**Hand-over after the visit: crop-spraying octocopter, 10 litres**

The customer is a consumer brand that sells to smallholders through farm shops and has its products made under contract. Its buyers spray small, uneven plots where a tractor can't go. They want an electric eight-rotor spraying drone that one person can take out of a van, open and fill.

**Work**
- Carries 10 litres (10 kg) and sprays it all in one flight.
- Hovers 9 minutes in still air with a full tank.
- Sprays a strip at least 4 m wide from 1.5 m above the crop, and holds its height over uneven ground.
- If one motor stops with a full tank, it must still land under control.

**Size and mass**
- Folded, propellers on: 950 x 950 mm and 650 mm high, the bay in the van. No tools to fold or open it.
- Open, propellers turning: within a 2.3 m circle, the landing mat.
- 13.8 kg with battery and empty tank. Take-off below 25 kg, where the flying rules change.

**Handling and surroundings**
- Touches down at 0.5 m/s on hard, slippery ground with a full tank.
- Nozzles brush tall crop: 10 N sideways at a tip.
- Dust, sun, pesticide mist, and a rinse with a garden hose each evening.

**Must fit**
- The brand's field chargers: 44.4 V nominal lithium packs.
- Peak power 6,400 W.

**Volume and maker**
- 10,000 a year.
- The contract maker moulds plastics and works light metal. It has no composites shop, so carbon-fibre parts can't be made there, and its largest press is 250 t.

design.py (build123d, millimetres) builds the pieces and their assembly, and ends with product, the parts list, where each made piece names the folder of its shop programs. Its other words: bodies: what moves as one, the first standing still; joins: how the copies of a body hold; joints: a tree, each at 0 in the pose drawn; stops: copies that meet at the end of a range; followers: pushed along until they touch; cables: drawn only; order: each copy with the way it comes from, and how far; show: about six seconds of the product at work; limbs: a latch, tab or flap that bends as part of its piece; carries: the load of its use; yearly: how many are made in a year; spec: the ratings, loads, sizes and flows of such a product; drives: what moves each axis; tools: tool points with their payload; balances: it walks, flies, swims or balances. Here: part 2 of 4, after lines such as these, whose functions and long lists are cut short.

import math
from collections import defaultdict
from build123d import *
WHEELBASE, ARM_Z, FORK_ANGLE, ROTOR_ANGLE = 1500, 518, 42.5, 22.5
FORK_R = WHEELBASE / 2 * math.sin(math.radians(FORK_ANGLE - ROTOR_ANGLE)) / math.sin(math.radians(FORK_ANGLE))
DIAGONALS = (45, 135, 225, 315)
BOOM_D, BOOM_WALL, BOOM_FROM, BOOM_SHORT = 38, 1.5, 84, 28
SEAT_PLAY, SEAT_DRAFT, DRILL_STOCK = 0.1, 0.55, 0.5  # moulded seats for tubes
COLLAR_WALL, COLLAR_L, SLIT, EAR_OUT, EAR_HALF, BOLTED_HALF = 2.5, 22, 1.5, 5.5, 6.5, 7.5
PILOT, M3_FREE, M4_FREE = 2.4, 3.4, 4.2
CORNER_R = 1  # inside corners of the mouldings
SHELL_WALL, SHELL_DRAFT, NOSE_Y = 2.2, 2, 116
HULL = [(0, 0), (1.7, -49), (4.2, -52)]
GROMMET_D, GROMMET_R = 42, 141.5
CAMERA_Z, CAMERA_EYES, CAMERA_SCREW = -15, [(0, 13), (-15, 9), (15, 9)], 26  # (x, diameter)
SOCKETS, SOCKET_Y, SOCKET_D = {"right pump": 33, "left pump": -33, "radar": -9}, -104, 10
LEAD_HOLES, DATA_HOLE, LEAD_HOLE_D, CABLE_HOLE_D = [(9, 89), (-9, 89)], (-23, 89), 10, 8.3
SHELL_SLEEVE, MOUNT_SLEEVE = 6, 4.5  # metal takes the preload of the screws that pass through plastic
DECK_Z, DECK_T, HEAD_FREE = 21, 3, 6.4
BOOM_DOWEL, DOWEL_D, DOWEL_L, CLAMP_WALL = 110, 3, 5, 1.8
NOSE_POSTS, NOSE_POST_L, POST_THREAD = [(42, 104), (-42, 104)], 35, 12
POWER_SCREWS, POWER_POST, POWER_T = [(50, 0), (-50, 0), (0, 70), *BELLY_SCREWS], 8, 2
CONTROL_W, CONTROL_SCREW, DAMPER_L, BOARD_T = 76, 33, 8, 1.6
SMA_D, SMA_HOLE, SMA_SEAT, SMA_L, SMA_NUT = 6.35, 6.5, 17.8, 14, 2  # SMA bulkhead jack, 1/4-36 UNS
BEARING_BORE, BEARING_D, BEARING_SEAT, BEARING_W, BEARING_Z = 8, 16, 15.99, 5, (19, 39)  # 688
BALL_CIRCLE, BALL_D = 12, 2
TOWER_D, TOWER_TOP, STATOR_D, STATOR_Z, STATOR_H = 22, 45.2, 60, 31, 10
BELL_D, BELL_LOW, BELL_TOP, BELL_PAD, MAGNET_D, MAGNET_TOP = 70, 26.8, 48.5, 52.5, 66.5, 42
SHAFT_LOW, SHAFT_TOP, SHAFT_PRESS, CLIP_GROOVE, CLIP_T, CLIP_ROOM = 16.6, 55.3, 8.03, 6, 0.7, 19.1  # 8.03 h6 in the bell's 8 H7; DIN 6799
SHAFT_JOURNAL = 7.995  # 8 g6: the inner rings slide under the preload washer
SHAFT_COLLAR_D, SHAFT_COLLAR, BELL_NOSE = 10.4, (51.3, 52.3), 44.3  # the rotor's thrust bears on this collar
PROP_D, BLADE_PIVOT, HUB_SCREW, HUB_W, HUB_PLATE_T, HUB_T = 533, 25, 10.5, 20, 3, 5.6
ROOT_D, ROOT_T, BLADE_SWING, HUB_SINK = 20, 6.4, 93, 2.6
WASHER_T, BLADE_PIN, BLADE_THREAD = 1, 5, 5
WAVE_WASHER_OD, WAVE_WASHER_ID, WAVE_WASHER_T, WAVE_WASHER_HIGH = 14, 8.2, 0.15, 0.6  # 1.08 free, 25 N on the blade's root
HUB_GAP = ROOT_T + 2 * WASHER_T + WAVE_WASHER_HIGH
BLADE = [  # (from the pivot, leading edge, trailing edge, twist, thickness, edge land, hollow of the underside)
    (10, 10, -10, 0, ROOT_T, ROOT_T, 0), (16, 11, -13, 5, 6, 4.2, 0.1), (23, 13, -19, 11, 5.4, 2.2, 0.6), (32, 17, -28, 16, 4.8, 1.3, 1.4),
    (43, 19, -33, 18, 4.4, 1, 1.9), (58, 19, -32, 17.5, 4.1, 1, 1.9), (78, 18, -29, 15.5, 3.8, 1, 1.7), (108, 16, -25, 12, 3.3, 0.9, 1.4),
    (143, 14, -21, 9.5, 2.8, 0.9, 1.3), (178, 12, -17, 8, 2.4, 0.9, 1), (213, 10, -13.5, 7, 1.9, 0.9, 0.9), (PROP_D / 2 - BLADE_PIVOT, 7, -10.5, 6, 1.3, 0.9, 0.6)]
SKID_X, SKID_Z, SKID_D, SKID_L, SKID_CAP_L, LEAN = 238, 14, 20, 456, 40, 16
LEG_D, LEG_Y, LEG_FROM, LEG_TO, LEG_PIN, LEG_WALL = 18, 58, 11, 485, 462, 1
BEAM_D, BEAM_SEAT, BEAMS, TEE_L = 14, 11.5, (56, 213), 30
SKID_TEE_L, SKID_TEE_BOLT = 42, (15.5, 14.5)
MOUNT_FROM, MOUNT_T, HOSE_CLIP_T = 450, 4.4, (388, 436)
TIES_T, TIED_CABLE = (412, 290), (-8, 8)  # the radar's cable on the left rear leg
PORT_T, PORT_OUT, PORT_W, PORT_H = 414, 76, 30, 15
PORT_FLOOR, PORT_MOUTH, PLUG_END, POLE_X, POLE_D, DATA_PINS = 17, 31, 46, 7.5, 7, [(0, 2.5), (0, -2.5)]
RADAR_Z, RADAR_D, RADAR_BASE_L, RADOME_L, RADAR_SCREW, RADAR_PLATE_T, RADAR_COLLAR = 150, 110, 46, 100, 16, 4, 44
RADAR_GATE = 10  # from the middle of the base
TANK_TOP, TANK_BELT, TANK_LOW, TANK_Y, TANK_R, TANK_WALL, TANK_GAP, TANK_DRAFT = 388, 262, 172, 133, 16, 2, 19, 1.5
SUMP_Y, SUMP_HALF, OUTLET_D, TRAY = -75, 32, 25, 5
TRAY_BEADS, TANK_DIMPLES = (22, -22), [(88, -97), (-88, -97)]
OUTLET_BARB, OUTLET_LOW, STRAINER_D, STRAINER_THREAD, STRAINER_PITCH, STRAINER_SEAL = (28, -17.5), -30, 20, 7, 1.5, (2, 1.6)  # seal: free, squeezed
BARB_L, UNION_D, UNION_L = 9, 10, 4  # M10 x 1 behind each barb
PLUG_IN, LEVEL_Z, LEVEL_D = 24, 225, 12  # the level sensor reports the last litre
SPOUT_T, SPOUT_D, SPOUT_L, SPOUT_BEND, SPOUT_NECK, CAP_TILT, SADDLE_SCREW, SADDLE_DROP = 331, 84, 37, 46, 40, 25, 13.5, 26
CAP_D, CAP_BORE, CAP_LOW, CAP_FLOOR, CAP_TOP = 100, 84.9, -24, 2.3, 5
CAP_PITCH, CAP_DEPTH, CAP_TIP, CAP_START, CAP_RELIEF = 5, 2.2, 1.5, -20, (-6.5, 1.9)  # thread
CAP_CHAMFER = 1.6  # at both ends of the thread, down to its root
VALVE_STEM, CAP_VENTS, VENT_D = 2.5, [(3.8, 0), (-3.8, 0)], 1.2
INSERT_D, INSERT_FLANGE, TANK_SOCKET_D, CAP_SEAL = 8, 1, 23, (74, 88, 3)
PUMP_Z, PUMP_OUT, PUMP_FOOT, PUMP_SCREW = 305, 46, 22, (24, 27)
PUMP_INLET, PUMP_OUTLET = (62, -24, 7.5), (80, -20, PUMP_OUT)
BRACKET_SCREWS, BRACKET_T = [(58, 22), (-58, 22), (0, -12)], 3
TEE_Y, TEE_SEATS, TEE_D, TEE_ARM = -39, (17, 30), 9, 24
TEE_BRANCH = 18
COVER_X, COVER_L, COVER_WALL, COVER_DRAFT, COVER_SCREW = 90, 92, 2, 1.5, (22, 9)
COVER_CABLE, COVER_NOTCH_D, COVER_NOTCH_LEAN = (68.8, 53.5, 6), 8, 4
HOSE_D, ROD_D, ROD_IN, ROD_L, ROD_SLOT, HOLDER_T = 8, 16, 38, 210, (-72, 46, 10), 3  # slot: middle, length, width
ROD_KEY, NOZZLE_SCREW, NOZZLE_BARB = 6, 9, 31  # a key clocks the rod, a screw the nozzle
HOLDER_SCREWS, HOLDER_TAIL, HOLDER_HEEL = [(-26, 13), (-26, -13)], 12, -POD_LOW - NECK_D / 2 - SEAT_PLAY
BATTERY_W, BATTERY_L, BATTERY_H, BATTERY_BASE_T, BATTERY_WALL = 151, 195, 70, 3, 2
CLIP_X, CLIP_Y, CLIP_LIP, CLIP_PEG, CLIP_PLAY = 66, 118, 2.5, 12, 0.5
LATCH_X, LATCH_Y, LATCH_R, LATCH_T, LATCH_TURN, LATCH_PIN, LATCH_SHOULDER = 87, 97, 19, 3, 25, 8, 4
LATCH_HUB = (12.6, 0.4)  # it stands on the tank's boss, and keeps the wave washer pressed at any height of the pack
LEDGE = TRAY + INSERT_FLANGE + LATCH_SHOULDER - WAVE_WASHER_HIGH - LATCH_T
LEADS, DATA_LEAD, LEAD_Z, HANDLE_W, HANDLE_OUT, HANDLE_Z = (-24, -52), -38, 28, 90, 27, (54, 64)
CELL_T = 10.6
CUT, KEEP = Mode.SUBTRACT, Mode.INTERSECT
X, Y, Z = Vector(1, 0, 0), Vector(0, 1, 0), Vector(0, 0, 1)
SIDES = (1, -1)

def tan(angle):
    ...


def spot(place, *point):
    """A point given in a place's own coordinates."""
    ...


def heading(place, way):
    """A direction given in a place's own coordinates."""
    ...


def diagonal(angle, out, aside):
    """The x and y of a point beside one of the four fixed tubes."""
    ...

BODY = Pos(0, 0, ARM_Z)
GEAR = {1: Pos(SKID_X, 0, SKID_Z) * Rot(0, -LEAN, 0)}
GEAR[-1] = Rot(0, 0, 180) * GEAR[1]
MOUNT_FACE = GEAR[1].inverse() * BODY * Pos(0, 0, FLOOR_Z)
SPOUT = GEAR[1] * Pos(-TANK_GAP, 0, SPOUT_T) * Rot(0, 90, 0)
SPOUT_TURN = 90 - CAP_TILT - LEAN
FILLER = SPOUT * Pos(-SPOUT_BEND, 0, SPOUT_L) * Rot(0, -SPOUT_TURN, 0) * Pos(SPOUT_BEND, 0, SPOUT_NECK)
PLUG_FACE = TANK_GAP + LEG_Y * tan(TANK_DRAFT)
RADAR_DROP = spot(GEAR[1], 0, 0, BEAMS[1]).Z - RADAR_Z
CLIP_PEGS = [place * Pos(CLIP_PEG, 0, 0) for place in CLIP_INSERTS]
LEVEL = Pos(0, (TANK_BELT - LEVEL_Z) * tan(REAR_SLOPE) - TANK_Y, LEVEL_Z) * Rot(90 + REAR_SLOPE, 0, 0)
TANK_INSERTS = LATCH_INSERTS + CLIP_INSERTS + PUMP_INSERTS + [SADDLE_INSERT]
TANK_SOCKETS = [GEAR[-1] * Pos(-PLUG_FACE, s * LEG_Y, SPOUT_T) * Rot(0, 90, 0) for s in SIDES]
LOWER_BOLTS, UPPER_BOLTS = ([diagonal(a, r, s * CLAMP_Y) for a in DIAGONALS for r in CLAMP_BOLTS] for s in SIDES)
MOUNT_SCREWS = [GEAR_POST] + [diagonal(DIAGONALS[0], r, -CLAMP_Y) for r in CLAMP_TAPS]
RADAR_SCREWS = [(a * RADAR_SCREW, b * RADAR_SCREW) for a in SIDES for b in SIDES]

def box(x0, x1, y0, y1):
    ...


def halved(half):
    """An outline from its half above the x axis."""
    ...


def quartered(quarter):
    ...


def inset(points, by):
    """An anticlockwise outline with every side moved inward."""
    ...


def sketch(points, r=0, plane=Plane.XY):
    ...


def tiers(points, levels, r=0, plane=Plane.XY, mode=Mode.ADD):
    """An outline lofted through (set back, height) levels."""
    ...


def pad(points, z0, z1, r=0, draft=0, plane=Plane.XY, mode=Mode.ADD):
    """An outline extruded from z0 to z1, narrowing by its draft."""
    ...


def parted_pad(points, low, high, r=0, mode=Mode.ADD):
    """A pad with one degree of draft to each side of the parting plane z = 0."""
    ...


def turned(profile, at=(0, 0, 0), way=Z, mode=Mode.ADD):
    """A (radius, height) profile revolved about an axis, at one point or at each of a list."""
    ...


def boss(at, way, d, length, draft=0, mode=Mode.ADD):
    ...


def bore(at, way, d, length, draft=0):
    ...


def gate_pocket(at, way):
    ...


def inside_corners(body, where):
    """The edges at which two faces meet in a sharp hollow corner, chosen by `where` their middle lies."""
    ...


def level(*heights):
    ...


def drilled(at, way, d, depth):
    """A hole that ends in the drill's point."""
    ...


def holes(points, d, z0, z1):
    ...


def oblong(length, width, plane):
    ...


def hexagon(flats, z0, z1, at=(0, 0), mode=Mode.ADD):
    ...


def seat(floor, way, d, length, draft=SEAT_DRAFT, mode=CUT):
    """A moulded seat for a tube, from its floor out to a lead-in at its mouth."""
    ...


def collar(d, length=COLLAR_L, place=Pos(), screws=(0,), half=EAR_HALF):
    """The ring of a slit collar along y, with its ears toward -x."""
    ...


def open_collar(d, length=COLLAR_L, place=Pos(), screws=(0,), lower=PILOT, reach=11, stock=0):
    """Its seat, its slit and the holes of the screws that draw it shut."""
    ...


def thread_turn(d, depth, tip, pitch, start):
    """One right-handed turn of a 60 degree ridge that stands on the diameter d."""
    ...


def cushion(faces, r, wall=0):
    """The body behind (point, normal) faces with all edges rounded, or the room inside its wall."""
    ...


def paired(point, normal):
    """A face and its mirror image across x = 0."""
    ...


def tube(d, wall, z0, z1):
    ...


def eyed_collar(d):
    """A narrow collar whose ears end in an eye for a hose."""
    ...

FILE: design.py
def make_motor_shaft():
    r, seat_r, pilot_r, (under, over) = SHAFT_JOURNAL / 2, SHAFT_PRESS / 2, BEARING_BORE / 2, SHAFT_COLLAR
    with BuildPart() as shaft:
        turned([(0, SHAFT_LOW), (r - 0.4, SHAFT_LOW), (r, SHAFT_LOW + 0.4), (r, BELL_NOSE - 0.3), (seat_r, BELL_NOSE), (seat_r, under),
                (SHAFT_COLLAR_D / 2, under), (SHAFT_COLLAR_D / 2, over), (pilot_r, over), (pilot_r, SHAFT_TOP), (0, SHAFT_TOP)])
        turned(box(CLIP_GROOVE / 2, r, BEARING_Z[0] - CLIP_T - 0.05, BEARING_Z[0]), mode=CUT)
    return shaft.part


def make_stator():
    top = STATOR_Z + STATOR_H
    with BuildPart() as stator:
        with BuildSketch(Plane.XY.offset(STATOR_Z)):
            Circle(20)
            with PolarLocations(24.5, 24):
                Rectangle(10, 2.4)
            with PolarLocations(STATOR_D / 2 - 0.75, 24):
                Rectangle(1.2, 6)
            Circle(TOWER_D / 2 + 0.02, mode=CUT)
            with PolarLocations(15.5, 6):
                Circle(2.5, mode=CUT)
        extrude(amount=STATOR_H)
        with BuildSketch(Plane.XY.offset(STATOR_Z - 2.5)):
            with PolarLocations(24.5, 24):
                Rectangle(8, 4.8)
        extrude(amount=top - STATOR_Z + 5)
    return stator.part


def make_magnet_ring():
    with BuildPart() as ring:
        with BuildSketch(Plane.XY.offset(MAGNET_TOP)):
            Circle(MAGNET_D / 2 - 0.02)
            Circle(32, mode=CUT)
            with PolarLocations(31.3, 28):
                Rectangle(1.8, 5.6)
        extrude(amount=-STATOR_H - 2)
    return ring.part


def make_bearing_ring(inner):
    with BuildPart() as ring:
        turned(box(BEARING_BORE / 2, 5.3, 0, BEARING_W) if inner else
               [(5.4, 0.3), (6.9, 0.3), (6.9, 0), (BEARING_D / 2, 0), (BEARING_D / 2, BEARING_W), (6.9, BEARING_W), (6.9, 4.7), (5.4, 4.7)])
        with Locations((0, 0, BEARING_W / 2)):
            Torus(BALL_CIRCLE / 2, BALL_D / 2 + 0.04 * inner, mode=CUT if inner else Mode.ADD)
    return ring.part


def make_shaft_clip():
    with BuildPart() as clip:
        turned(box(CLIP_GROOVE / 2, 6, 0, CLIP_T))
        pad(box(0, 7, -2.6, 2.6), 0, CLIP_T, mode=CUT)
    return clip.part


# Propellers

def make_hub_plate():
    with BuildPart() as plate:
        extrude(oblong(2 * BLADE_PIVOT + HUB_W, HUB_W, Plane.XY), HUB_PLATE_T)
        holes([(0, 0)], 8.2, 0, HUB_PLATE_T)
        holes([(s * HUB_SCREW, 0) for s in SIDES], M3_FREE, 0, HUB_PLATE_T)
        holes([(s * BLADE_PIVOT, 0) for s in SIDES], BLADE_PIN + 0.1, 0, HUB_PLATE_T)
    return plate.part


def hub_casting():
    end, post, top = BLADE_PIVOT + HUB_W / 2, BLADE_PIVOT - ROOT_D / 2 - 0.3, HUB_GAP + HUB_T
    with BuildPart() as hub:
        tiers(quartered([(end, 4), (end - 5, HUB_W / 2), (10, HUB_W / 2), (4, 7)]), [(0, HUB_GAP), (0.2, top - 1), (1.2, top)], 4)
        pad(box(-post, post, -6.6, 6.6), HUB_GAP, 0, 0.8, 1.5)
        bore((0, 0, 0), Z, 9, HUB_GAP + 1.5, 3)
        for s in SIDES:
            bore((s * HUB_SCREW, 0, 0), Z, 4, top, 1.5)
            extrude(oblong(25, 8, Plane((s * 18.5, 0, top))), -0.6, mode=CUT)
            bore((s * HUB_SCREW, 0, top - HUB_SINK), Z, 6.6, HUB_SINK, -6)
            turned([(2.6, 0), (2.7, -0.4), (3.9, -0.4), (4, 0)], (s * BLADE_PIVOT, 0, HUB_GAP))  # centres the wave washer
    return hub.part


def make_hub():
    with BuildPart() as hub:
        add(hub_casting())
        holes([(s * BLADE_PIVOT, 0) for s in SIDES], 4, HUB_GAP, HUB_GAP + HUB_T)
    return hub.part


def blade_line(row, side):
    """The poles of a section's back (side 1), of its hollow underside (-1), or of the parting between them (0)."""
    x, lead, trail, twist, thick, land, hollow = row
    poles = []
    for share, rise, arch in ((0, 0, 0), (0.05, 1.2, 0.3), (0.4, 1.45, 1.55), (0.7, 0.6, 1.25), (1, 0, 0)):
        y = lead + (trail - lead) * share
        poles.append(Vector(x, y, y * tan(twist) + hollow * arch + side * land / 2 + (side > 0) * (thick - land) * rise))
    return poles


def blade_section(row):
    """An aerofoil whose edges end in small lands."""
    back, belly = blade_line(row, 1), blade_line(row, -1)[::-1]
    return Face(Wire([Edge.make_bezier(*back), Edge.make_line(back[-1], belly[0]), Edge.make_bezier(*belly), Edge.make_line(belly[-1], back[0])]))


def make_blade_ccw():
    with BuildPart() as blade:
        with BuildSketch():
            Circle(ROOT_D / 2)
            Rectangle(BLADE[0][0], ROOT_D, align=(Align.MIN, Align.CENTER))
            Circle(BLADE_PIN / 2 + 0.1, mode=CUT)
        extrude(amount=ROOT_T / 2, both=True)
        loft([blade_section(row) for row in BLADE])
    return blade.part


def make_blade_cw():
    with BuildPart() as blade:
        add(make_blade_ccw())
        mirror(about=Plane.XZ, mode=Mode.REPLACE)
    return blade.part


def make_blade_washer():
    with BuildPart() as washer:
        turned(box(2.65, 7.5, 0, WASHER_T))
    return washer.part


def wave_edge(radius, rise, waves):
    turns = [math.radians(10 * i) for i in range(36)]
    wave = rise / 2
    return Edge.make_spline([(radius * math.cos(a), radius * math.sin(a), wave + wave * math.cos(waves * a)) for a in turns], periodic=True)


def make_wave_washer(inner=WAVE_WASHER_ID, outer=WAVE_WASHER_OD, high=WAVE_WASHER_HIGH, thick=WAVE_WASHER_T, waves=3):
    with BuildPart() as washer:
        sheet = Face.make_surface_from_curves(wave_edge(inner / 2, high - thick, waves), wave_edge(outer / 2, high - thick, waves))  # the waved underside
        extrude(sheet, amount=thick, dir=(0, 0, 1))
    return washer.part


def make_blade_screw():
    shoulder = HUB_PLATE_T + HUB_GAP
    with BuildPart() as screw:
        turned([(0, 3), (4.5, 3), (4.5, 0), (BLADE_PIN / 2, 0), (BLADE_PIN / 2, -shoulder), (2, -shoulder), (2, -shoulder - BLADE_THREAD), (0, -shoulder - BLADE_THREAD)])
        hexagon(2.5, 1, 3, mode=CUT)
    return screw.part


# Landing gear

def gear_mount_moulding():
    with BuildPart() as mount:
        pad(box(-33, 12.9, -21, 21), 505, 475, 6, 1)
        split(bisect_by=Plane(MOUNT_FACE).offset(-MOUNT_T))
        boss((0, 0, 500), -Z, 24.6, 500 - MOUNT_FROM, 0.9)
        loft([sketch(box(x, -8, -w, w), 0, Plane.XY.offset(z)) for x, w, z in ((-31, 1.8, 500), (-11, 1.1, 458))])
        split(bisect_by=Plane(MOUNT_FACE), keep=Keep.BOTTOM)
        bore((0, 0, MOUNT_FROM), Z, LEG_D - DRILL_STOCK, 50, 1)
        bore((0, 0, MOUNT_FROM), Z, LEG_D + 1, 1, 45)
    return mount.part


def make_gear_mount():
    with BuildPart() as mount:
        add(gear_mount_moulding())
        drilled((0, 0, MOUNT_FROM), Z, LEG_D, LEG_TO - MOUNT_FROM)
        for x, y in MOUNT_SCREWS:
            bore(spot(MOUNT_FACE, x, y - LEG_Y, 0), heading(MOUNT_FACE, -Z), MOUNT_SLEEVE, MOUNT_T)
        bore((0, -13, LEG_PIN), Y, 3.2, 26)
    return mount.part


def make_gear_mount_mirrored():
    with BuildPart() as mount:
        add(make_gear_mount())
        mirror(about=Plane.XZ, mode=Mode.REPLACE)
    return mount.part


def make_leg():
    with BuildPart() as leg:
        tube(LEG_D, LEG_WALL, LEG_FROM, LEG_TO)
        bore((0, -LEG_D, LEG_PIN), Y, 3.2, 2 * LEG_D)
    return leg.part


def make_skid():
    with BuildPart() as skid:
        tube(SKID_D, LEG_WALL, -SKID_L / 2, SKID_L / 2)
    return skid.part


def make_beam():
    with BuildPart() as beam:
        tube(BEAM_D, 1, BEAM_SEAT - LEG_Y, LEG_Y - BEAM_SEAT)
    return beam.part


def make_skid_cap():
    r = SKID_D / 2
    with BuildPart() as cap:
        turned([(r - 0.05, -SKID_CAP_L), (SKID_Z, -SKID_CAP_L), (SKID_Z - 0.4, 4), (0, 4), (0, 0), (r - 0.45, 0)])
        fillet(cap.edges().filter_by(GeomType.CIRCLE).sort_by(Axis.Z)[-1], 4)
    return cap.part


def make_skid_tee_half():
    x, y = SKID_TEE_BOLT
    with BuildPart() as half:
        boss((0, -24, 0), Y, SKID_D + 2 * COLLAR_WALL, 48)
        boss((0, 0, 0), X, LEG_D + 2 * COLLAR_WALL, SKID_TEE_L + 2)
        pad(halved([(34, 10), (x + 2, y + 5.5), (5, y + 5.5)]), 0, 3, 2, 1)
        for s in SIDES:
            boss((x, s * y, 0), Z, 8, 5.5, 1)
        pad(box(-20, SKID_TEE_L, -22, 22), 0.3, 20, 0, 1, mode=KEEP)
        bore((0, -24, 0), Y, SKID_D + 0.06, 48)
        bore((LEG_FROM, 0, 0), X, LEG_D, SKID_TEE_L)
        bore((0, 0, 0), X, LEG_D - 2 * LEG_WALL, SKID_TEE_L)
        holes([(x, y), (x, -y)], M3_FREE, 0, 6)
        for s in SIDES:
            bore((x, s * y, 5.5), Z, 7, 8, -2)
    return half.part


def make_beam_tee():
    with BuildPart() as tee:
        collar(LEG_D)
        boss((0, 0, 0), X, BEAM_D + 2 * COLLAR_WALL, TEE_L)
        open_collar(LEG_D)
        seat((BEAM_SEAT, 0, 0), X, BEAM_D, TEE_L - BEAM_SEAT)
    return tee.part


def tank_plug_moulding():
    end = PLUG_FACE + PLUG_IN
    with BuildPart() as plug:
        collar(LEG_D, half=BOLTED_HALF)
        turned([(0, 0), (9.4, 0), (9.4, end - 1), (8.6, end), (0, end)], way=X)
        open_collar(LEG_D, lower=M3_FREE, stock=DRILL_STOCK)
        bore((end, 0, 0), -X, 13, end - BEAM_SEAT, 0.7)
    return plug.part


def make_tank_plug():
    with BuildPart() as plug:
        add(tank_plug_moulding())
        bore((0, -COLLAR_L / 2, 0), Y, LEG_D, COLLAR_L)
    return plug.part


def make_hose_clip():
    return eyed_collar(LEG_D)


SADDLE_COLLARS = [Pos(-LEG_Y, -SADDLE_DROP), Pos(LEG_Y, -SADDLE_DROP) * Rot(0, 0, 180)]


def tank_saddle_moulding():
    r = SPOUT_D / 2 + 0.15
    lug = -SPOUT_D / 2 - INSERT_FLANGE
    with BuildPart() as saddle:
        turned([(r + 0.15, -7), (r + 3.3, -7), (r + 3.5, 0), (r + 3.3, 7), (r + 0.15, 7), (r, 0)])
        parted_pad(box(-60, 60, -60, -19), -8, 8, mode=KEEP)
        with BuildPart():
            parted_pad([(-48, -20), (-48, -33), (-22, -56), (22, -56), (48, -33), (48, -20)], -1.8, 1.8)
            holes([(0, 0)], 2 * r + 3, -2, 2)
        pad(box(-6, 6, lug - 5.2, lug + 0.1), 0, SADDLE_SCREW + 5.5, 1, 0.6)
        bore((0, lug + 1, SADDLE_SCREW), -Y, M3_FREE, 8)
        bore((0, lug - 4.6, SADDLE_SCREW), -Y, 6.4, 2)
        for place in SADDLE_COLLARS:
            collar(LEG_D, place=place, half=BOLTED_HALF)
            open_collar(LEG_D, place=place, lower=M3_FREE, stock=DRILL_STOCK)
    return saddle.part


def make_tank_saddle():
    with BuildPart() as saddle:
        add(tank_saddle_moulding())
        bore([place.position - Y * (COLLAR_L / 2) for place in SADDLE_COLLARS], Y, LEG_D, COLLAR_L)
    return saddle.part


def make_port_holder():
    pocket = box(PORT_OUT - PORT_W / 2, PORT_OUT + PORT_W / 2, -PORT_H / 2, PORT_H / 2)
    with BuildPart() as holder:
        collar(LEG_D, half=BOLTED_HALF)
        parted_pad(box(5, PORT_OUT, -1.6, 1.6), -7, 7)
        parted_pad(box(5, PORT_OUT, -6, 6), -1.5, 1.5)
        parted_pad(inset(pocket, -3.2), -10, 10, 4)
        open_collar(LEG_D, lower=M3_FREE)
        tiers(pocket, [(-0.17, -10), (-0.05, 0), (-0.17, 10)], 1, mode=CUT)
    return holder.part


def plug_nose():
    """Two corners are cut off at one end, so that the plug goes in one way only."""
    x, y = PORT_W / 2 - 1, PORT_H / 2 - 1.5
    return halved([(x, y - 3.5), (x - 3.5, y), (-x, y)])


def make_battery_socket():
    """The aircraft's half: its pins are dead when bare, and stand inside a shroud."""
    outline = quartered([(PORT_W / 2, PORT_H / 2)])
    with BuildPart() as socket:
        pad(outline, -10, 10, 1)
        pad(inset(outline, -1.5), 10, PORT_MOUTH, 2)
        pad(inset(plug_nose(), -0.15), PORT_FLOOR, PORT_MOUTH, mode=CUT)
        boss([(s * POLE_X, 0, PORT_FLOOR) for s in SIDES], Z, POLE_D, 11)
        boss([(*at, PORT_FLOOR) for at in DATA_PINS], Z, 1.5, 7)
    return socket.part


def make_battery_plug():
    """The pack's half: its live contacts are sleeves sunk in the nose."""
    with BuildPart() as plug:
        pad(quartered([(PORT_W / 2, PORT_H / 2)]), PORT_MOUTH, PLUG_END, 3)
        pad(plug_nose(), PORT_FLOOR, PORT_MOUTH)
        holes([(s * POLE_X, 0) for s in SIDES], POLE_D, PORT_FLOOR, PORT_FLOOR + 12)
        holes(DATA_PINS, 1.5, PORT_FLOOR, PORT_FLOOR + 8)
    return plug.part


# Radar

def make_radar_bracket():
    screws = (-12, 12)
    with BuildPart() as bracket:
        collar(BEAM_D, RADAR_COLLAR, screws=screws)
        plate = halved([(RADAR_DROP + 24, 16), (RADAR_DROP + 16, 24), (RADAR_DROP - 20, 24), (20, 20), (4, 20)])
        parted_pad(plate, -RADAR_PLATE_T / 2, RADAR_PLATE_T / 2, 2)
        for y in (-9, 9):
            pad(box(5, RADAR_DROP + 20, y - 1.4, y + 1.4), 0, 8, 1, 1)
        open_collar(BEAM_D, RADAR_COLLAR, screws=screws)
        holes([(RADAR_DROP + x, y) for x, y in RADAR_SCREWS], M3_FREE, -3, 3)
        holes([(RADAR_DROP, 0)], 10.2, -3, 3)
        gate_pocket((RADAR_DROP + RADAR_GATE, 0, -RADAR_PLATE_T / 2), Z)
    return bracket.part


def make_radar_base():
    r, top = RADAR_D / 2, RADAR_BASE_L
    with BuildPart() as base:
        turned([(5.1, 0), (32, 0), (35, 3), (41, top - 12), (r - 0.2, top - 6), (r, top), (r - 2.1, top), (r - 2.2, top + 3), (r - 3.5, top + 3),
                (r - 3.7, top - 4.8), (38.8, top - 10.3), (32.7, 4.2), (31, 2.5), (5.1, 2.5)])
        fillet(inside_corners(base, lambda p: p.Z < top - 1), 2 * CORNER_R)
        holes(RADAR_SCREWS, M3_FREE, 0, 3)
    return base.part


def radome_body(wall=0):
    with BuildPart() as body:
        boss((0, 0, 0), Z, RADAR_D - 2 * wall, RADOME_L - wall, 1.5)
        fillet(body.edges().filter_by(GeomType.CIRCLE).sort_by(Axis.Z)[-1], 9 - wall)
    return body.part


def make_radome():
    with BuildPart() as radome:
        add(radome_body())
        add(radome_body(2), mode=CUT)
        bore((0, 0, RADOME_L), -Z, 44, 0.4)
    return radome.part


def make_scanner_motor():
    with BuildPart() as motor:
        turned([(0, -10), (5, -10), (5, 0), (28, 0), (28, 8), (22, 8), (22, 40), (4.05, 40), (4.05, 12), (0, 12)])
        holes(RADAR_SCREWS, 3, 0, 8)
    return motor.part


def make_scanner_antenna():
    with BuildPart() as antenna:
        turned([(0, 12), (4, 12), (4, 42), (24, 42), (24, 50), (0, 50)])
        pad(box(-42, 42, -4, 4), 50, 130, 2)
    return antenna.part


def make_antenna():
    with BuildPart() as antenna:
        turned([(0, 6), (SMA_D / 2, 6), (SMA_D / 2, 0), (4.5, 0), (4.5, 9), (4, 10), (4, 15), (5.5, 21), (4.5, 91), (3, 93), (0, 93)])
    return antenna.part


def make_antenna_socket():
    with BuildPart() as socket:
        turned([(0, -8), (4, -8), (4, 0), (SMA_D / 2, 0), (SMA_D / 2, SMA_L), (0, SMA_L)])
        boss((0, 0, -5), -X, 3.2, 9)
    return socket.part


def make_antenna_nut():
    with BuildPart() as nut:
        hexagon(8, 0, SMA_NUT)
        holes([(0, 0)], SMA_D, 0, SMA_NUT)
    return nut.part


# Tank, pumps and nozzles

def tray_section(wall):
    """The battery's tray across the tank's roof: steep sides that guide the pack, and two stiffening beads in its floor."""
    x, floor = BATTERY_W / 2 + 0.5, TANK_TOP - TRAY
    side = [(x, floor), (x + 3 * TRAY * tan(20), floor + 3 * TRAY)]
    beads = [(at + u, floor - deep) for at in sorted(TRAY_BEADS) for u, deep in ((-8, 0), (-3, 2.5), (3, 2.5), (8, 0))]
    return inset([(-u, z) for u, z in side[::-1]] + beads + side, -wall)

def tank_body(wall=0):
    """The outside of the tank, or the room inside its wall."""
    out = heading(SPOUT, Z)
    belt = SPOUT.position.X + (SPOUT.position.Z - TANK_BELT) * tan(LEAN)
    fall = TANK_BELT - TANK_LOW
    faces = [((0, 0, TANK_TOP), Z), ((0, 0, TANK_LOW), -Z), *paired((SUMP_HALF, 0, TANK_LOW), (fall, 0, SUMP_HALF - belt))]
    for s in SIDES:
        faces += [((0, s * TANK_Y, 0), Y * s), ((0, s * TANK_Y, TANK_BELT), (0, s * fall, s * SUMP_Y + SUMP_HALF - TANK_Y))]
        faces += paired(SPOUT.position, out + Y * (s * tan(TANK_DRAFT))) + paired((belt - 30, s * TANK_Y, TANK_BELT), out + Y * s)
    r = SPOUT_D / 2
    with BuildPart() as body:
        add(cushion(faces, TANK_R, wall))
        root = inset([(-9, -14), (r + 6, -14), (r + 6, -2), (r, 4), (r, SPOUT_L + wall), (-9, SPOUT_L + wall)], wall)
        turned([(max(x, 0), z) for x, z in root], SPOUT.position, out)
        with BuildSketch(Plane(SPOUT).offset(SPOUT_L)):
            Circle(r - wall)
        revolve(axis=Axis(spot(SPOUT, -SPOUT_BEND, 0, SPOUT_L), -Y), revolution_arc=SPOUT_TURN)
        with BuildSketch(Plane(FILLER)):
            Circle(r - wall)
        extrude(amount=-SPOUT_NECK)
        pad(tray_section(wall), -TANK_Y - 1, TANK_Y + 1, wall, plane=Plane.XZ, mode=CUT)
        bore([(*at, TANK_TOP - 1 - wall) for at in TANK_DIMPLES], Z, 6 + wall / 2, 2, -65)
    return body.part


def tank_skin():
    with BuildPart() as skin:
        add(tank_body())
        for turn in range(2):
            add(FILLER * thread_turn(SPOUT_D, CAP_DEPTH, 0.9, CAP_PITCH, CAP_START + turn * CAP_PITCH))
    return skin.part


def make_tank():
    with BuildPart() as tank:
        add(tank_skin())
        add(tank_body(TANK_WALL), mode=CUT)
        for turn in range(2):  # the blown wall follows its thread
            add(FILLER * thread_turn(SPOUT_D - 2 * TANK_WALL, 0.5, 0.6, CAP_PITCH, CAP_START + turn * CAP_PITCH), mode=CUT)
        for place in TANK_INSERTS + CLIP_PEGS:
            bore(spot(place, 0, 0, 1), heading(place, -Z), INSERT_D, 6)
        bore(spot(LEVEL, 0, 0, 1), heading(LEVEL, -Z), LEVEL_D, 6)
        for place in TANK_SOCKETS:
            bore(spot(place, 0, 0, 1), heading(place, -Z), TANK_SOCKET_D, 6)
        holes([(0, SUMP_Y)], OUTLET_D, TANK_LOW, TANK_LOW + 5)
    return tank.part


def make_tank_socket():
    r, floor = TANK_SOCKET_D / 2, -PLUG_IN - 1
    with BuildPart() as socket:
        turned([(0, floor - 2), (r - 1.2, floor - 2), (r - 0.3, floor), (r - 0.03, -2.6), (r + 0.03, 0.45), (15, 0.45), (14.9, 2), (10.3, 2), (9.8, 1.4), (9.5, floor), (0, floor)])
    return socket.part


def cap_body():
    r = CAP_D / 2 - 3
    with BuildPart() as body:
        turned([(0, CAP_LOW), (CAP_D / 2, CAP_LOW), (CAP_D / 2 - 0.1, CAP_LOW + 2.5), (r, CAP_LOW + 3), (r - 0.5, CAP_TOP - 1), (r - 2.5, CAP_TOP + 1),
                (r - 5, CAP_TOP + 1), (r - 6, CAP_TOP), (0, CAP_TOP)])
        levels = ((r + 2, 2.6, CAP_LOW + 1), (r + 1.4, 2, CAP_TOP - 3), (r - 0.6, 1.8, CAP_TOP))
        grip = loft([sketch(box(r - 3, out, -w, w), 0, Plane.XY.offset(z)) for out, w, z in levels], ruled=True, mode=Mode.PRIVATE)
        with PolarLocations(0, 18, 10):
            add(grip)
        for s in SIDES:
            with BuildSketch(Plane.XY.offset(CAP_TOP)):
                with BuildLine():
                    ThreePointArc((-34, s * 22), (0, s * 6), (34, s * 22))
                    ThreePointArc((-33, s * 23.5), (0, s * 8), (33, s * 23.5))
                    Line((-34, s * 22), (-33, s * 23.5))
                    Line((34, s * 22), (33, s * 23.5))
                make_face()
            extrude(amount=1, dir=Z)
    return body.part


def make_tank_cap():
    r, root, (low, high) = CAP_BORE / 2, CAP_BORE / 2 + CAP_DEPTH + 0.1, CAP_RELIEF
    with BuildPart() as cap:
        add(cap_body())
        turned([(0, CAP_LOW), (root, CAP_LOW), (r, CAP_LOW + CAP_CHAMFER), (r, low - CAP_CHAMFER), (root, low), (root, high), (r, high),
                (r, CAP_FLOOR), (0, CAP_FLOOR)], mode=CUT)
        for turn in range(-2, 3):
            add(thread_turn(CAP_BORE, CAP_DEPTH, CAP_TIP, CAP_PITCH, CAP_START + turn * CAP_PITCH), mode=CUT)
        holes([(0, 0)], VALVE_STEM, CAP_FLOOR, CAP_TOP)
        holes(CAP_VENTS, VENT_D, CAP_FLOOR, CAP_TOP)
    return cap.part


def make_vent_valve():
    r = VALVE_STEM / 2
    with BuildPart() as valve:
        turned([(0, CAP_FLOOR - 1.4), (6, CAP_FLOOR - 0.4), (6, CAP_FLOOR), (r, CAP_FLOOR), (r, CAP_TOP), (r + 0.45, CAP_TOP), (r - 0.3, CAP_TOP + 1), (0, CAP_TOP + 1)])
    return valve.part


def make_cap_seal():
    with BuildPart() as seal:
        turned(box(CAP_SEAL[0] / 2, CAP_SEAL[1] / 2, 0, CAP_SEAL[2]))
    return seal.part


def make_tank_insert(d):
    with BuildPart() as insert:
        turned([(0, -9), (INSERT_D / 2, -9), (INSERT_D / 2, 0), (6.3, 0), (6.3, INSERT_FLANGE), (d / 2, INSERT_FLANGE), (d / 2, -8), (0, -8)])
    return insert.part


def make_tank_peg():
    with BuildPart() as peg:
        turned([(0, -3), (INSERT_D / 2, -3), (INSERT_D / 2, 0), (5.3, 0), (5.3, INSERT_FLANGE), (2.9, INSERT_FLANGE), (2.9, 8.5), (2.4, 9), (0, 9)])
    return peg.part


def make_level_sensor():
    with BuildPart() as sensor:
        turned([(0, -14), (LEVEL_D / 2 - 1, -14), (LEVEL_D / 2, -3), (LEVEL_D / 2, 0), (9, 0), (9, 2), (6, 2), (6, 7), (0, 7)])
    return sensor.part


def barb(tip, way):
    """A barb for 8 x 5 hose that ends at `tip`, with the thread for its union nut."""
    root = -BARB_L - UNION_L
    turned([(0, root), (UNION_D / 2, root), (UNION_D / 2, -BARB_L), (2.6, -BARB_L), (2.6, -4), (3.1, -4), (2.4, 0), (0, 0)], tip, way)


def make_tank_outlet():
    reach, z = OUTLET_BARB
    with BuildPart() as outlet:
        turned([(0, TANK_WALL), (OUTLET_D / 2, TANK_WALL), (OUTLET_D / 2, 0), (22, 0), (22, -9), (14, -11), (14, OUTLET_LOW), (0, OUTLET_LOW)])
        boss((-16, 0, z), X, 9, 32)
        for s in SIDES:
            barb((reach * s, 0, z), X * s)
        bore((-reach, 0, z), X, 3.6, 2 * reach)
        turned([(0, TANK_WALL), (8, TANK_WALL), (8, -4), (STRAINER_D / 2, -6), (STRAINER_D / 2, OUTLET_LOW), (0, OUTLET_LOW)], mode=CUT)
    return outlet.part


def make_strainer():
    """The drain plug; its basket keeps the dirt, and comes out with it."""
    face, top = OUTLET_LOW - STRAINER_SEAL[1], OUTLET_LOW + STRAINER_THREAD
    with BuildPart() as plug:
        turned([(0, face - 3), (14, face - 3), (14, face), (STRAINER_D / 2, face), (STRAINER_D / 2, top), (7.9, top), (7.9, 0), (6.5, 0), (6.5, top + 1), (0, top + 1)])
        pad(box(-13, 13, -2, 2), face - 3, face - 10, 1.5)
        for outline in (box(-9, 9, -3.5, 3.5), box(-3.5, 3.5, -9, 9)):
            pad(outline, top + 2, -7, mode=CUT)  # the windows are covered with 0.3 mm mesh
    return plug.part


def make_strainer_seal():
    with BuildPart() as seal:
        turned(box(STRAINER_D / 2, 13.5, 0, STRAINER_SEAL[0]))
    return seal.part


def pump_bracket_moulding():
    lug_y, lug_z = COVER_SCREW
    reach, web = COVER_X - COVER_WALL - 0.02, 56
    with BuildPart() as bracket:
        outline = [(16, TEE_Y - 10), (32, -32), (32, 2), (reach, lug_y - 8), (reach, lug_y + 8), (32, 34)]
        pad(outline + [(-x, y) for x, y in outline[::-1]], 0, BRACKET_T, 2, COVER_DRAFT)
        pad(box(-16, 16, 4.4, 7.6), 1, web, 0, 0.6)
        for s in SIDES:
            pad(box(s * 15.8 - 1.8, s * 15.8 + 1.8, -22, 22), 1, 66, 0.8, 0.6)
            pad(box(*sorted((s * (reach - 6), s * reach)), lug_y - 3.1, lug_y + 3.1), 0, lug_z + 4, 1, COVER_DRAFT)
            bore((s * (reach - 3), lug_y, 0), Z, 3, 4.5, 2)
            for t in SIDES:
                boss((s * PUMP_SCREW[0], t * PUMP_SCREW[1], 1), Z, 7.6, PUMP_FOOT - 1, 1)
                bore((s * PUMP_SCREW[0], t * PUMP_SCREW[1], PUMP_FOOT), -Z, PILOT, 10)
                bore((s * PUMP_SCREW[0], t * PUMP_SCREW[1], 0), Z, 3.6, 10, 1)
                jaw = TEE_Y + t * 5.4
                pad(box(s * 8.4 - 2.2, s * 8.4 + 2.2, jaw - 1.55, jaw + 1.55), 1, TEE_SEATS[1] + 5, 0, 0.6)
        roots = inside_corners(bracket, lambda p: level(BRACKET_T)(p) and abs(p.X) < reach - 8)
        fillet(roots + inside_corners(bracket, level((BRACKET_T + web) / 2)), BRACKET_T / 2)
        holes(BRACKET_SCREWS, 4.5, 0, BRACKET_T)
    return bracket.part


def make_pump_bracket():
    with BuildPart() as bracket:
        add(pump_bracket_moulding())
        for z in TEE_SEATS:
            bore((-12, TEE_Y, z), X, TEE_D + 0.1, 24)
        for s in SIDES:
            bore((s * COVER_X, *COVER_SCREW), X * -s, PILOT, 11)
    return bracket.part


def make_right_pump():
    axis = (0, 0, PUMP_OUT)
    top = Plane((0, 0, PUMP_OUT), x_dir=X, z_dir=Y)
    with BuildPart() as pump:
        turned([(0, 18), (23, 18), (23, 22), (21, 22), (21, 38), (23.5, 38), (23.5, 42), (0, 42)], axis, X)
        pad(box(18.5, 30, -32, 32), PUMP_FOOT, PUMP_FOOT + 4, 3)
        pad(box(42, 75, -20, 20), -20, 24, 4, plane=top)  # crankcase and valve head
        pad(box(47, 58, -11, 9), 24, 29, 5, plane=top)
        boss((67, 24, PUMP_OUT - 9), Y, 10, 5)
        for x, z in [(x, z) for x in (45, 58.5, 72) for z in (-17, 17)] + [(72, 2)]:
            turned([(0, 0), (2.4, 0), (2.2, 1), (1.2, 1.6), (0, 1.6)], (x, 24, PUMP_OUT + z), Y)
        for angle in DIAGONALS:
            y, z = diagonal(angle, 23.5, 0)
            boss((35, y, PUMP_OUT + z), X, 5, 8)
        pad(box(41, 76, -13, 13), PUMP_OUT + 20, PUMP_OUT + 36, 2)  # driver box
        holes([(x, y) for x in (46, 71) for y in (-9, 9)], 3.6, PUMP_OUT + 32, PUMP_OUT + 36)
        holes([(PUMP_SCREW[0], s * PUMP_SCREW[1]) for s in SIDES], M3_FREE, PUMP_FOOT, PUMP_FOOT + 4)
        boss((PUMP_INLET[0], 0, PUMP_INLET[2]), Z, 7, 20)
        boss((74, 0, PUMP_OUT), X, 7, 6)
        for x, y, z in (PUMP_INLET, PUMP_OUTLET):
            bore((x, y, z), Y, UNION_D + 4, BARB_L + UNION_L)
            boss((x, 5, z), -Y, 8.4, 5 - BARB_L - y)
            barb((x, y, z), -Y)
            bore((x, y, z), Y, 3.6, 2 - y)
        bore((PUMP_INLET[0], 0, PUMP_INLET[2]), Z, 3, PUMP_OUT - PUMP_INLET[2])
        bore((PUMP_INLET[0] - 2, 0, PUMP_OUT), X, 3.2, PUMP_OUTLET[0] - PUMP_INLET[0] + 2)
        turned([(0, 20), (2.55, 20), (2.55, 23.5), (12.5, 23.5), (12.5, 36.5), (2.55, 36.5), (2.55, 45), (11, 45), (11, 55), (0, 55)], axis, X, CUT)
    return pump.part


def make_left_pump():
    with BuildPart() as pump:
        add(make_right_pump())
        mirror(about=Plane.YZ, mode=Mode.REPLACE)
    return pump.part


def make_pump_rotor():
    with BuildPart() as rotor:
        turned([(0, 20), (2.5, 20), (2.5, 24), (12, 24), (12, 36), (2.5, 36), (2.5, 54.9), (0, 54.9)])
        boss((1.2, 0, 47), Z, 16, 5)  # eccentric with its bearing
    return rotor.part


def make_hose_tee():
    with BuildPart() as tee:
        Box(11, 10, 11)
        boss((-11.5, 0, 0), X, TEE_D, 23)
        for s in SIDES:
            barb((s * TEE_ARM, 0, 0), X * s)
        barb((0, -TEE_BRANCH, 0), -Y)
        bore((-TEE_ARM, 0, 0), X, 3.6, 2 * TEE_ARM)
        bore((0, 0, 0), -Y, 3.4, TEE_BRANCH)
    return tee.part


def cover_body(wall=0):
    lean = tan(COVER_DRAFT)
    rim = ((0, 0, -30), -Z)
    main = [rim, ((0, 0, COVER_L), Z), ((0, 47, 0), (0, 1, lean)), ((0, -97, 0), (0, -1, lean)), ((0, -22, COVER_L), (0, -42, 75)),
            *paired((COVER_X, 0, 0), (1, 0, lean)), *paired((COVER_X, -43, 0), (54, -32, 63 * lean))]
    hump = [rim, ((0, 0, 79), Z), ((0, 68, 0), (0, 1, lean)), ((0, 0, 0), -Y), *paired((69, 0, 0), (1, 0, lean)), *paired((69, 0, 64), (1, 0, 1))]
    with BuildPart() as body:
        add(cushion(main, 14, wall))
        add(cushion(hump, 9, wall))
        with BuildPart() as tab:
            pad(inset(box(-19, 19, 50, 73), wall), -2, 12 - wall, 4 - wall, COVER_DRAFT)
            fillet(tab.edges().group_by(Axis.Z)[-1], CORNER_R)
        split(bisect_by=Plane.XY)
    return body.part


def cover_notches():
    """Where the hoses and the pumps' cables pass under the rim."""
    (_, y, z), r = COVER_CABLE, COVER_NOTCH_D / 2
    half, rise = diagonal(COVER_NOTCH_LEAN, r, 0)
    mouth = half + (z + rise) * tan(COVER_NOTCH_LEAN)
    with BuildPart() as notches:
        for s in SIDES:
            pad(box(*sorted((s * 52, s * 100)), -104, -30), 0, 38, 0, 3)
            pad([(y - mouth, 0), (y + mouth, 0), (y + half, z + rise), (y - half, z + rise)], s * 60, s * 76, plane=Plane.YZ)
            boss((s * 60, y, z), X * s, COVER_NOTCH_D, 16)
    return notches.part


def make_pump_cover():
    with BuildPart() as cover:
        add(cover_body())
        add(cover_body(COVER_WALL), mode=CUT)
        fillet(inside_corners(cover, lambda p: p.Y > 0), CORNER_R)
        add(cover_notches(), mode=CUT)
        for s in SIDES:
            turned([(0, -3), (1.6, -3), (1.6, -0.4), (3.2, -0.4), (3.2, 1), (0, 1)], (s * COVER_X, *COVER_SCREW), X * s, CUT)
    return cover.part


def make_rod_holder():
    screws, floor = [(x + ROD_IN, y) for x, y in HOLDER_SCREWS], CORNER_R - HOLDER_T
    with BuildPart() as holder:
        pad(halved([(32, 5), (17, 10), (17, 19), (4, 19), (-HOLDER_TAIL, 7)]), 0, -HOLDER_T, 4, 2)
        pad(box(-11, -6.5, -3, 3), 0, HOLDER_HEEL, 1, 2)  # bears on the pod's neck
        loft([sketch(box(9, x, -w, w), 0, Plane.XY.offset(z)) for x, w, z in ((30, 1.4, -HOLDER_T), (10, 1, -16))])
        boss((0, 0, 0), -Z, ROD_D + 5.5, 28, 0.6)
        fillet(inside_corners(holder, level(-HOLDER_T)), CORNER_R)
        seat((0, 0, floor), -Z, ROD_D, 28 + floor)
        fillet(inside_corners(holder, level(floor)), CORNER_R)
        for s in SIDES:  # the rod stands on two lands, clear of the rounded corner
            pad(box(-1.5, 1.5, *sorted((s * 6, s * (ROD_D / 2 + 1)))), floor, -HOLDER_T, 0, 1)
        pad(box(-ROD_D / 2 - 1, -5.5, 0.1 - ROD_KEY / 2, ROD_KEY / 2 - 0.1), floor, -HOLDER_T - 2.5, 0, 1)
        holes(screws, 3.2, -HOLDER_T, 0)
    return holder.part


def make_nozzle_rod():
    middle, length, width = ROD_SLOT
    with BuildPart() as rod:
        tube(ROD_D, 1, -ROD_L, 0)
        extrude(oblong(length, width, Plane((0, 0, middle), x_dir=Z, z_dir=-X)), ROD_D, mode=CUT)
        extrude(oblong(2 * ROD_KEY, ROD_KEY, Plane((0, 0, 0), x_dir=Z, z_dir=-X)), ROD_D, mode=CUT)
        bore((0, 0, NOZZLE_SCREW - ROD_L), -X, 3.2, ROD_D)
    return rod.part


def make_nozzle_body():
    with BuildPart() as body:
        turned([(0, 18), (6.5, 18), (6.95, 17), (6.95, 0), (8, 0), (8, -3), (6, -4), (6, -24), (8.5, -25), (8.5, -36), (0, -36)])
        barb((0, 0, NOZZLE_BARB), Z)
        turned([(0, 0), (5, 0), (5, 12), (8, 13), (8, 20), (0, 20)], (0, 0, -12), X)
        bore((0, 0, -36), Z, 3, 36 + NOZZLE_BARB)
        bore((-2.4, 0, NOZZLE_SCREW), -X, 3, 5)
    return body.part


def make_bleed_valve():
    with BuildPart() as valve:
        turned([(8, 14), (10.5, 14), (10.5, 23), (8, 25), (4, 25), (4, 28), (5.5, 28), (5.5, 34), (0, 34), (0, 20), (8, 20)], (0, 0, -12), X)
    return valve.part


def make_nozzle_cap():
    with BuildPart() as cap:
        turned([(0, -28), (12, -28), (12, -40), (9, -43), (5.5, -43), (5, -48), (3, -50), (0, -50)])
        pad(box(-2, 2, -17, 17), -39, -29, 1.5)
        bore((0, 0, -36), Z, 17, 8)
        turned([(0, -36), (1.8, -36), (1.8, -46), (0.4, -48), (0.4, -50), (0, -50)], mode=CUT)
        pad([(-1, -50), (1, -50), (0, -48.2)], -6, 6, plane=Plane.YZ, mode=CUT)
    return cap.part


# Battery

CASE = quartered([(BATTERY_W / 2, BATTERY_L / 2 - 5)])


def latch_bays(wall):
    """The two front corners are hollowed round the latches."""
    bore([(s * LATCH_X, LATCH_Y, BATTERY_WALL) for s in SIDES], Z, 2 * (LATCH_R + 0.3 + wall), BATTERY_H, -0.7)


def make_battery_base():
    with BuildPart() as base:
        pad(quartered([(BATTERY_W / 2, BATTERY_L / 2)]), 0, BATTERY_BASE_T, 3)
        for back, low, mode in ((0.15, BATTERY_BASE_T, Mode.ADD), (1.5, BATTERY_WALL, CUT)):
            with BuildPart(mode=mode) as lip:
                pad(inset(CASE, BATTERY_WALL + back), low, BATTERY_BASE_T + 2, 6.1 - back)
                latch_bays(BATTERY_WALL + back)
                if mode == Mode.ADD:  # clears the case's rounded corners
                    fillet(lip.edges().filter_by(lambda edge: edge.center().Y > 0 and edge.bounding_box().size.Z > 1), CORNER_R)
    return base.part


def case_body(wall=0):
    with BuildPart() as body:
        tiers(CASE, [(wall, BATTERY_BASE_T), (wall + 1.1, BATTERY_H - 3 - 0.4 * wall), (4.1 + 0.4 * wall, BATTERY_H - wall)], 8 - wall)
        latch_bays(wall)
    return body.part


def make_battery_case():
    front, (low, high) = CASE[0][1], HANDLE_Z
    handle = box(-HANDLE_W / 2, HANDLE_W / 2, front - 14, front + HANDLE_OUT)
    with BuildPart() as case:
        pad(handle, low, high, 10, 1)
        pad(inset(handle, 3.5), low, high, 6.5, -1, mode=CUT)
        add(case_body())
        tiers(quartered([(BATTERY_W / 2 - 0.2, BATTERY_L / 2)]), [(0, BATTERY_BASE_T), (0.03, LEDGE - 0.8), (1.2, LEDGE)], 3)  # the ledge for clips and latches
        fillet(inside_corners(case, lambda p: level(LEDGE)(p) and (p.Y < 0 or p.Y > front - 1)), CORNER_R)  # the latches need their bays' corners
        add(case_body(BATTERY_WALL), mode=CUT)
        fillet(inside_corners(case, lambda p: 2 * LEDGE < p.Z < high + 0.1), CORNER_R)  # beside the latch bays, and at the handle's roots
        bore([(x, front - 5, LEAD_Z) for x in LEADS], Y, LEAD_HOLE_D, 10)
        bore((DATA_LEAD, front - 5, LEAD_Z), Y, CABLE_HOLE_D, 10)
    return case.part


def make_cell_stack():
    with BuildPart() as stack:
        for k in range(6):
            tiers(box(-34.5, 34.5, -83, 83), [(1.5, CELL_T * k), (0, CELL_T * k + 1.5), (0, CELL_T * (k + 1) - 1.5), (1.5, CELL_T * (k + 1))])
    return stack.part


def make_battery_monitor():
    with BuildPart() as monitor:
        pad(box(-58, 58, 0, 5), 5, 52)
    return monitor.part


def make_battery_clip():
    """It stands on a boss and a peg; the pack slides under its lip and against its foot."""
    stop, lip = CLIP_Y - BATTERY_L / 2, LEDGE + CLIP_PLAY
    with BuildPart() as clip:
        pad(box(-6, stop + 4.6, -5.6, 5.6), lip, lip + CLIP_LIP, 2, 1)
        pad(box(-6, stop, -5.6, 5.6), lip, INSERT_FLANGE, 2, 1)
        pad(box(stop + 2.2, stop + 4.4, -3.6, 3.6), lip + 1, lip + CLIP_LIP + 1.5, 0.8, 1)
        holes([(0, 0)], 4.5, 0, 5)
        bore((0, 0, INSERT_FLANGE + 2.5), Z, 8, 8, -1)
        bore((CLIP_PEG, 0, INSERT_FLANGE), Z, 6, 10, -0.6)
        for x in (6.5, stop - 2.8):
            pad(box(x - 0.8, x + 0.8, -3.6, 3.6), INSERT_FLANGE, lip, 0, 1, mode=CUT)
    return clip.part


def make_battery_latch():
    """A cam that lies on the pack's ledge. Its rim is concentric with its pivot, so the pack can't push it open."""
    with BuildPart() as latch:
        turned([(0, 0), (LATCH_R - 0.6, 0), (LATCH_R, 0.6), (LATCH_R - 0.1, LATCH_T), (0, LATCH_T)])
        pad(halved([(LATCH_R + 1, 14), (0, 9.5)]), 0, LATCH_T, mode=KEEP)
        boss((0, 0, 0), Z, 20, LATCH_T, 1)
        pad(box(8.2, LATCH_R - 0.6, -1.3, 1.3), LATCH_T, LATCH_T + 14, 1, 1)
        boss((0, 0, 0), -Z, *LATCH_HUB, 5)
        holes([(0, 0)], LATCH_PIN + 0.2, -LATCH_HUB[1], LATCH_T)
    return latch.part


# Fasteners

def make_button_screw(d, length):
    r, high = 0.95 * d, 0.55 * d
    with BuildPart() as screw:
        turned([(0, -length), (0.39 * d, -length), (d / 2, 0.12 * d - length), (d / 2, 0), (r, 0), (r, 0.15 * high), (0.82 * r, 0.6 * high), (0.45 * r, high), (0, high)])
        hexagon(d / 2 + 0.5, 0.3 * high, high, mode=CUT)
    return screw.part


def make_flange_screw(length):
    with BuildPart() as screw:
        turned([(0, -length), (1.2, -length), (1.5, 0.4 - length), (1.5, 0), (3.45, 0), (3.45, 0.6), (2.6, 0.7), (1.4, 1.65), (0, 1.65)])
        hexagon(2, 0.5, 1.65, mode=CUT)
    return screw.part


def make_spacer_sleeve(d, length):
    with BuildPart() as sleeve:
        turned(box(1.6, d / 2, 0, length))
    return sleeve.part


def make_dowel():
    r = DOWEL_D / 2
    with BuildPart() as dowel:  # its grooved end swells by 0.06
        turned([(0, 0), (r + 0.03, 0), (r + 0.03, CLAMP_WALL), (r, DOWEL_L / 2), (r, DOWEL_L - 0.5), (r - 0.3, DOWEL_L), (0, DOWEL_L)])
    return dowel.part


def make_tapping_screw(length):
    with BuildPart() as screw:
        turned([(0, -length), (0.3, -length), (1.45, 2.3 - length), (1.45, 0), (2.75, 0), (2.75, 1.4), (1.8, 2.4), (0, 2.4)])
        for slot in (box(-1.4, 1.4, -0.3, 0.3), box(-0.3, 0.3, -1.4, 1.4)):
            pad(slot, 1.1, 2.4, mode=CUT)
    return screw.part


def make_binding_barrel():
    with BuildPart() as barrel:
        turned([(0, -39), (1.5, -39), (1.5, -49.8), (1.8, -49.8), (2, -49.3), (2, 0), (4, 0), (4, 0.6), (2.6, 1.7), (0, 1.7)])
        hexagon(2.5, 0, 1.7, mode=CUT)
    return barrel.part


def make_latch_screw():
    r, top = LATCH_PIN / 2, LATCH_SHOULDER + 2.5
    with BuildPart() as screw:
        turned([(0, -7), (1.6, -7), (2, -6.5), (2, 0), (r, 0), (r, LATCH_SHOULDER), (7.5, LATCH_SHOULDER), (7.5, top - 0.5), (7, top), (0, top)])
        hexagon(3, top - 2.5, top, mode=CUT)
    return screw.part


def make_hose_clamp():
    """A union nut, which squeezes the hose on its barb."""
    root, r = -BARB_L - UNION_L + 0.3, UNION_D / 2
    with BuildPart() as nut:
        turned([(r, root), (r + 1, root), (r + 1, -3.5), (r, -2), (HOSE_D / 2, -2), (HOSE_D / 2, 1 - BARB_L), (r, 0.3 - BARB_L)])
        grip = pad(box(r + 0.5, r + 1.4, -0.8, 0.8), root, -4, mode=Mode.PRIVATE)
        with PolarLocations(0, 6, 15):
            add(grip)
    return nut.part


def make_cable_tie():
    reach = math.hypot(*TIED_CABLE)
    slant = math.degrees(math.acos((LEG_D - reach) / reach))
    with BuildPart() as tie:
        with BuildSketch():
            for more, mode in ((1, Mode.ADD), (0, CUT)):
                big, small = LEG_D / 2 + more, reach - LEG_D / 2 + more
                (a, b), (c, d) = diagonal(slant, big, 0), diagonal(slant, small, 0)
                with BuildLine():
                    ThreePointArc((a, b), (-big, 0), (a, -b))
                    Line((a, -b), (reach + c, -d))
                    ThreePointArc((reach + c, -d), (reach + small, 0), (reach + c, d))
                    Line((reach + c, d), (a, b))
                make_face(mode=mode)
        extrude(amount=1.25, both=True)
        pad(box(-LEG_D / 2 - 4.5, -LEG_D / 2 - 0.3, -2, 2), -2.3, 2.3, 0.6)
    return tie.part


def make_lock_nut(d, flats):
    with BuildPart() as nut:
        hexagon(flats, 0, 0.8 * d)
        boss((0, 0, 0.8 * d), Z, flats - 0.3, 0.2 * d + 1, 14)
        holes([(0, 0)], d, 0, d + 1)
    return nut.part


def make_standoff(length):
    with BuildPart() as post:
        hexagon(5.5, 0, length)
        for z in (0, max(length - POST_THREAD, 0)):
            holes([(0, 0)], 3, z, z + POST_THREAD)
    return post.part


def make_damper():
    with BuildPart() as damper:
        turned([(1.5, 0), (4, 0), (4, 2), (3.3, DAMPER_L / 2), (4, DAMPER_L - 2), (4, DAMPER_L), (1.5, DAMPER_L)])
    return damper.part


# Assembly: where each copy sits, what carries it and how it goes in

BUTTON_SCREWS = [(3, 5), (3, 6), (3, 8), (3, 12), (3, 16), (3, 20), (3, 25), (3, 30), (4, 8)]
PLACES, BODIES, JOINS, JOINTS, STOPS, DRIVES, ORDER = defaultdict(list), {"frame": []}, [], [], [], [], []
LIMBS, FOLLOWERS = [], []
OVER = Rot(180, 0, 0)
ALONG_X, ALONG_Y = Rot(0, 90, 0), Rot(-90, 0, 0)
FORKS = [BODY * Rot(0, 0, angle) * Pos(FORK_R, 0, 0) for angle in DIAGONALS]
ARMS = {2 * k + n: (fork * Rot(0, 0, side * FORK_ANGLE), side) for k, fork in enumerate(FORKS) for n, side in ((1, -1), (2, 1))}
SPRAY_ARMS = (1, 4, 5, 8)
POWER = BODY * Pos(0, 0, POWER_POST - DECK_Z)
CONTROL = BODY * Pos(0, 0, DECK_Z - DAMPER_L) * OVER
RADIO = BODY * Pos(0, -10, -DECK_Z - DECK_T) * OVER
CAMERA = BODY * Pos(0, NOSE_Y - SHELL_WALL + CAMERA_Z * tan(SHELL_DRAFT), CAMERA_Z) * Rot(-90 - SHELL_DRAFT, 0, 0)
BATTERY = Pos(0, 0, TANK_TOP - TRAY)
OUTLET = Pos(0, SUMP_Y, TANK_LOW)
PANEL = {name: BODY * Pos(x, SOCKET_Y, HULL[-1][1]) * OVER for name, x in SOCKETS.items()}


def on_leg(side, y, height, branch):
    """The place of a collar on a leg, with its branch along `branch` (x is outward)."""
    return GEAR[side] * Plane((0, y, height), x_dir=branch, z_dir=branch.cross(Z)).location


PORT = on_leg(-1, -LEG_Y, PORT_T, -Y)
HOSE_CLIPS = {s: [on_leg(s, -s * LEG_Y, t, back) for t, back in zip(HOSE_CLIP_T, (-X, Vector(-1, s, 0)))] for s in SIDES}
BATTERY_PORT = PORT * Pos(PORT_OUT, 0, 0)
RADAR_BRACKET = Plane(spot(GEAR[-1], 0, 0, BEAMS[1]), x_dir=-Z, z_dir=X).location
RADAR = RADAR_BRACKET * Pos(RADAR_DROP, 0, -RADAR_PLATE_T / 2) * OVER


def numbers(vector):
    return [round(v, 5) for v in vector]


def copy(piece, place, body="frame"):
    PLACES[piece].append(place)
    name = f"{piece}-{len(PLACES[piece])}"
    BODIES.setdefault(body, []).append(name)
    return name


def put(steps, names, way=None, travel=40, **more):
    steps.append({"put": names, **({"from": numbers(way), "travel": travel} if way else {}), **more})


def fit(steps, piece, place, way=None, travel=40, body="frame", join=()):
    """One copy comes from `way` (in its own coordinates), and is joined to (copy, how)."""
    name = copy(piece, place, body)
    put(steps, [name], way and heading(place, way), travel)
    if join:
        JOINS.append([name, *join])
    return name


def fit_all(steps, piece, places, travel=25, body="frame", way=Z):
    """Screws, nuts or posts that all come the same way."""
    names = [copy(piece, place, body) for place in places]
    put(steps, names, heading(places[0], way), travel)
    return names


def fit_group(steps, name, group, way, travel):
    steps.append({"group": name, "steps": group})
    put(steps, ["@" + name], way, travel)


def collar_screw(steps, place, d, body="frame", screws=(0,)):
    fit_all(steps, "Tapping screw 13", [place * Pos(-d / 2 - EAR_OUT, y, EAR_HALF) for y in screws], 15, body)


def collar_bolt(steps, place):
    for piece, turn, travel in (("Screw M3x20", Pos(), 22), ("Nut M3", OVER, 8)):
        fit_all(steps, piece, [place * turn * Pos(-LEG_D / 2 - EAR_OUT, 0, BOLTED_HALF)], travel)


def joint(name, kind, on, moves, place, **more):
    JOINTS.append({"name": name, "type": kind, "on": on, "moves": moves, "at": numbers(place.position), "axis": numbers(heading(place, Z)), **more})


def assemble_boom(k):
    """A dowel in the lower clamp sets the boom's roll and depth."""
    steps, place, pair = [], BODY * Rot(0, 0, DIAGONALS[k]), slice(2 * k, 2 * k + 2)
    clamp = fit(steps, "Boom clamp", place * OVER)
    fit(steps, "Boom dowel", place * Pos(BOOM_DOWEL, 0, -BOOM_D / 2 - CLAMP_WALL), -Z, 10, join=(clamp, "press"))
    boom = fit(steps, "Boom", FORKS[k] * ALONG_X, -X, 60)
    fit(steps, "Boom clamp", place, Z)
    fit_all(steps, "Screw M3x30", [BODY * Pos(*p, DECK_Z) for p in UPPER_BOLTS[pair]], 35)
    fit_all(steps, "Screw M3x30", [BODY * Pos(*p, -DECK_Z) * OVER for p in LOWER_BOLTS[pair]], 35)
    fit(steps, "Boom grommet", place * Pos(GROMMET_R, 0, 0) * ALONG_X, Z, 230, join=(boom, "press"))
    return steps
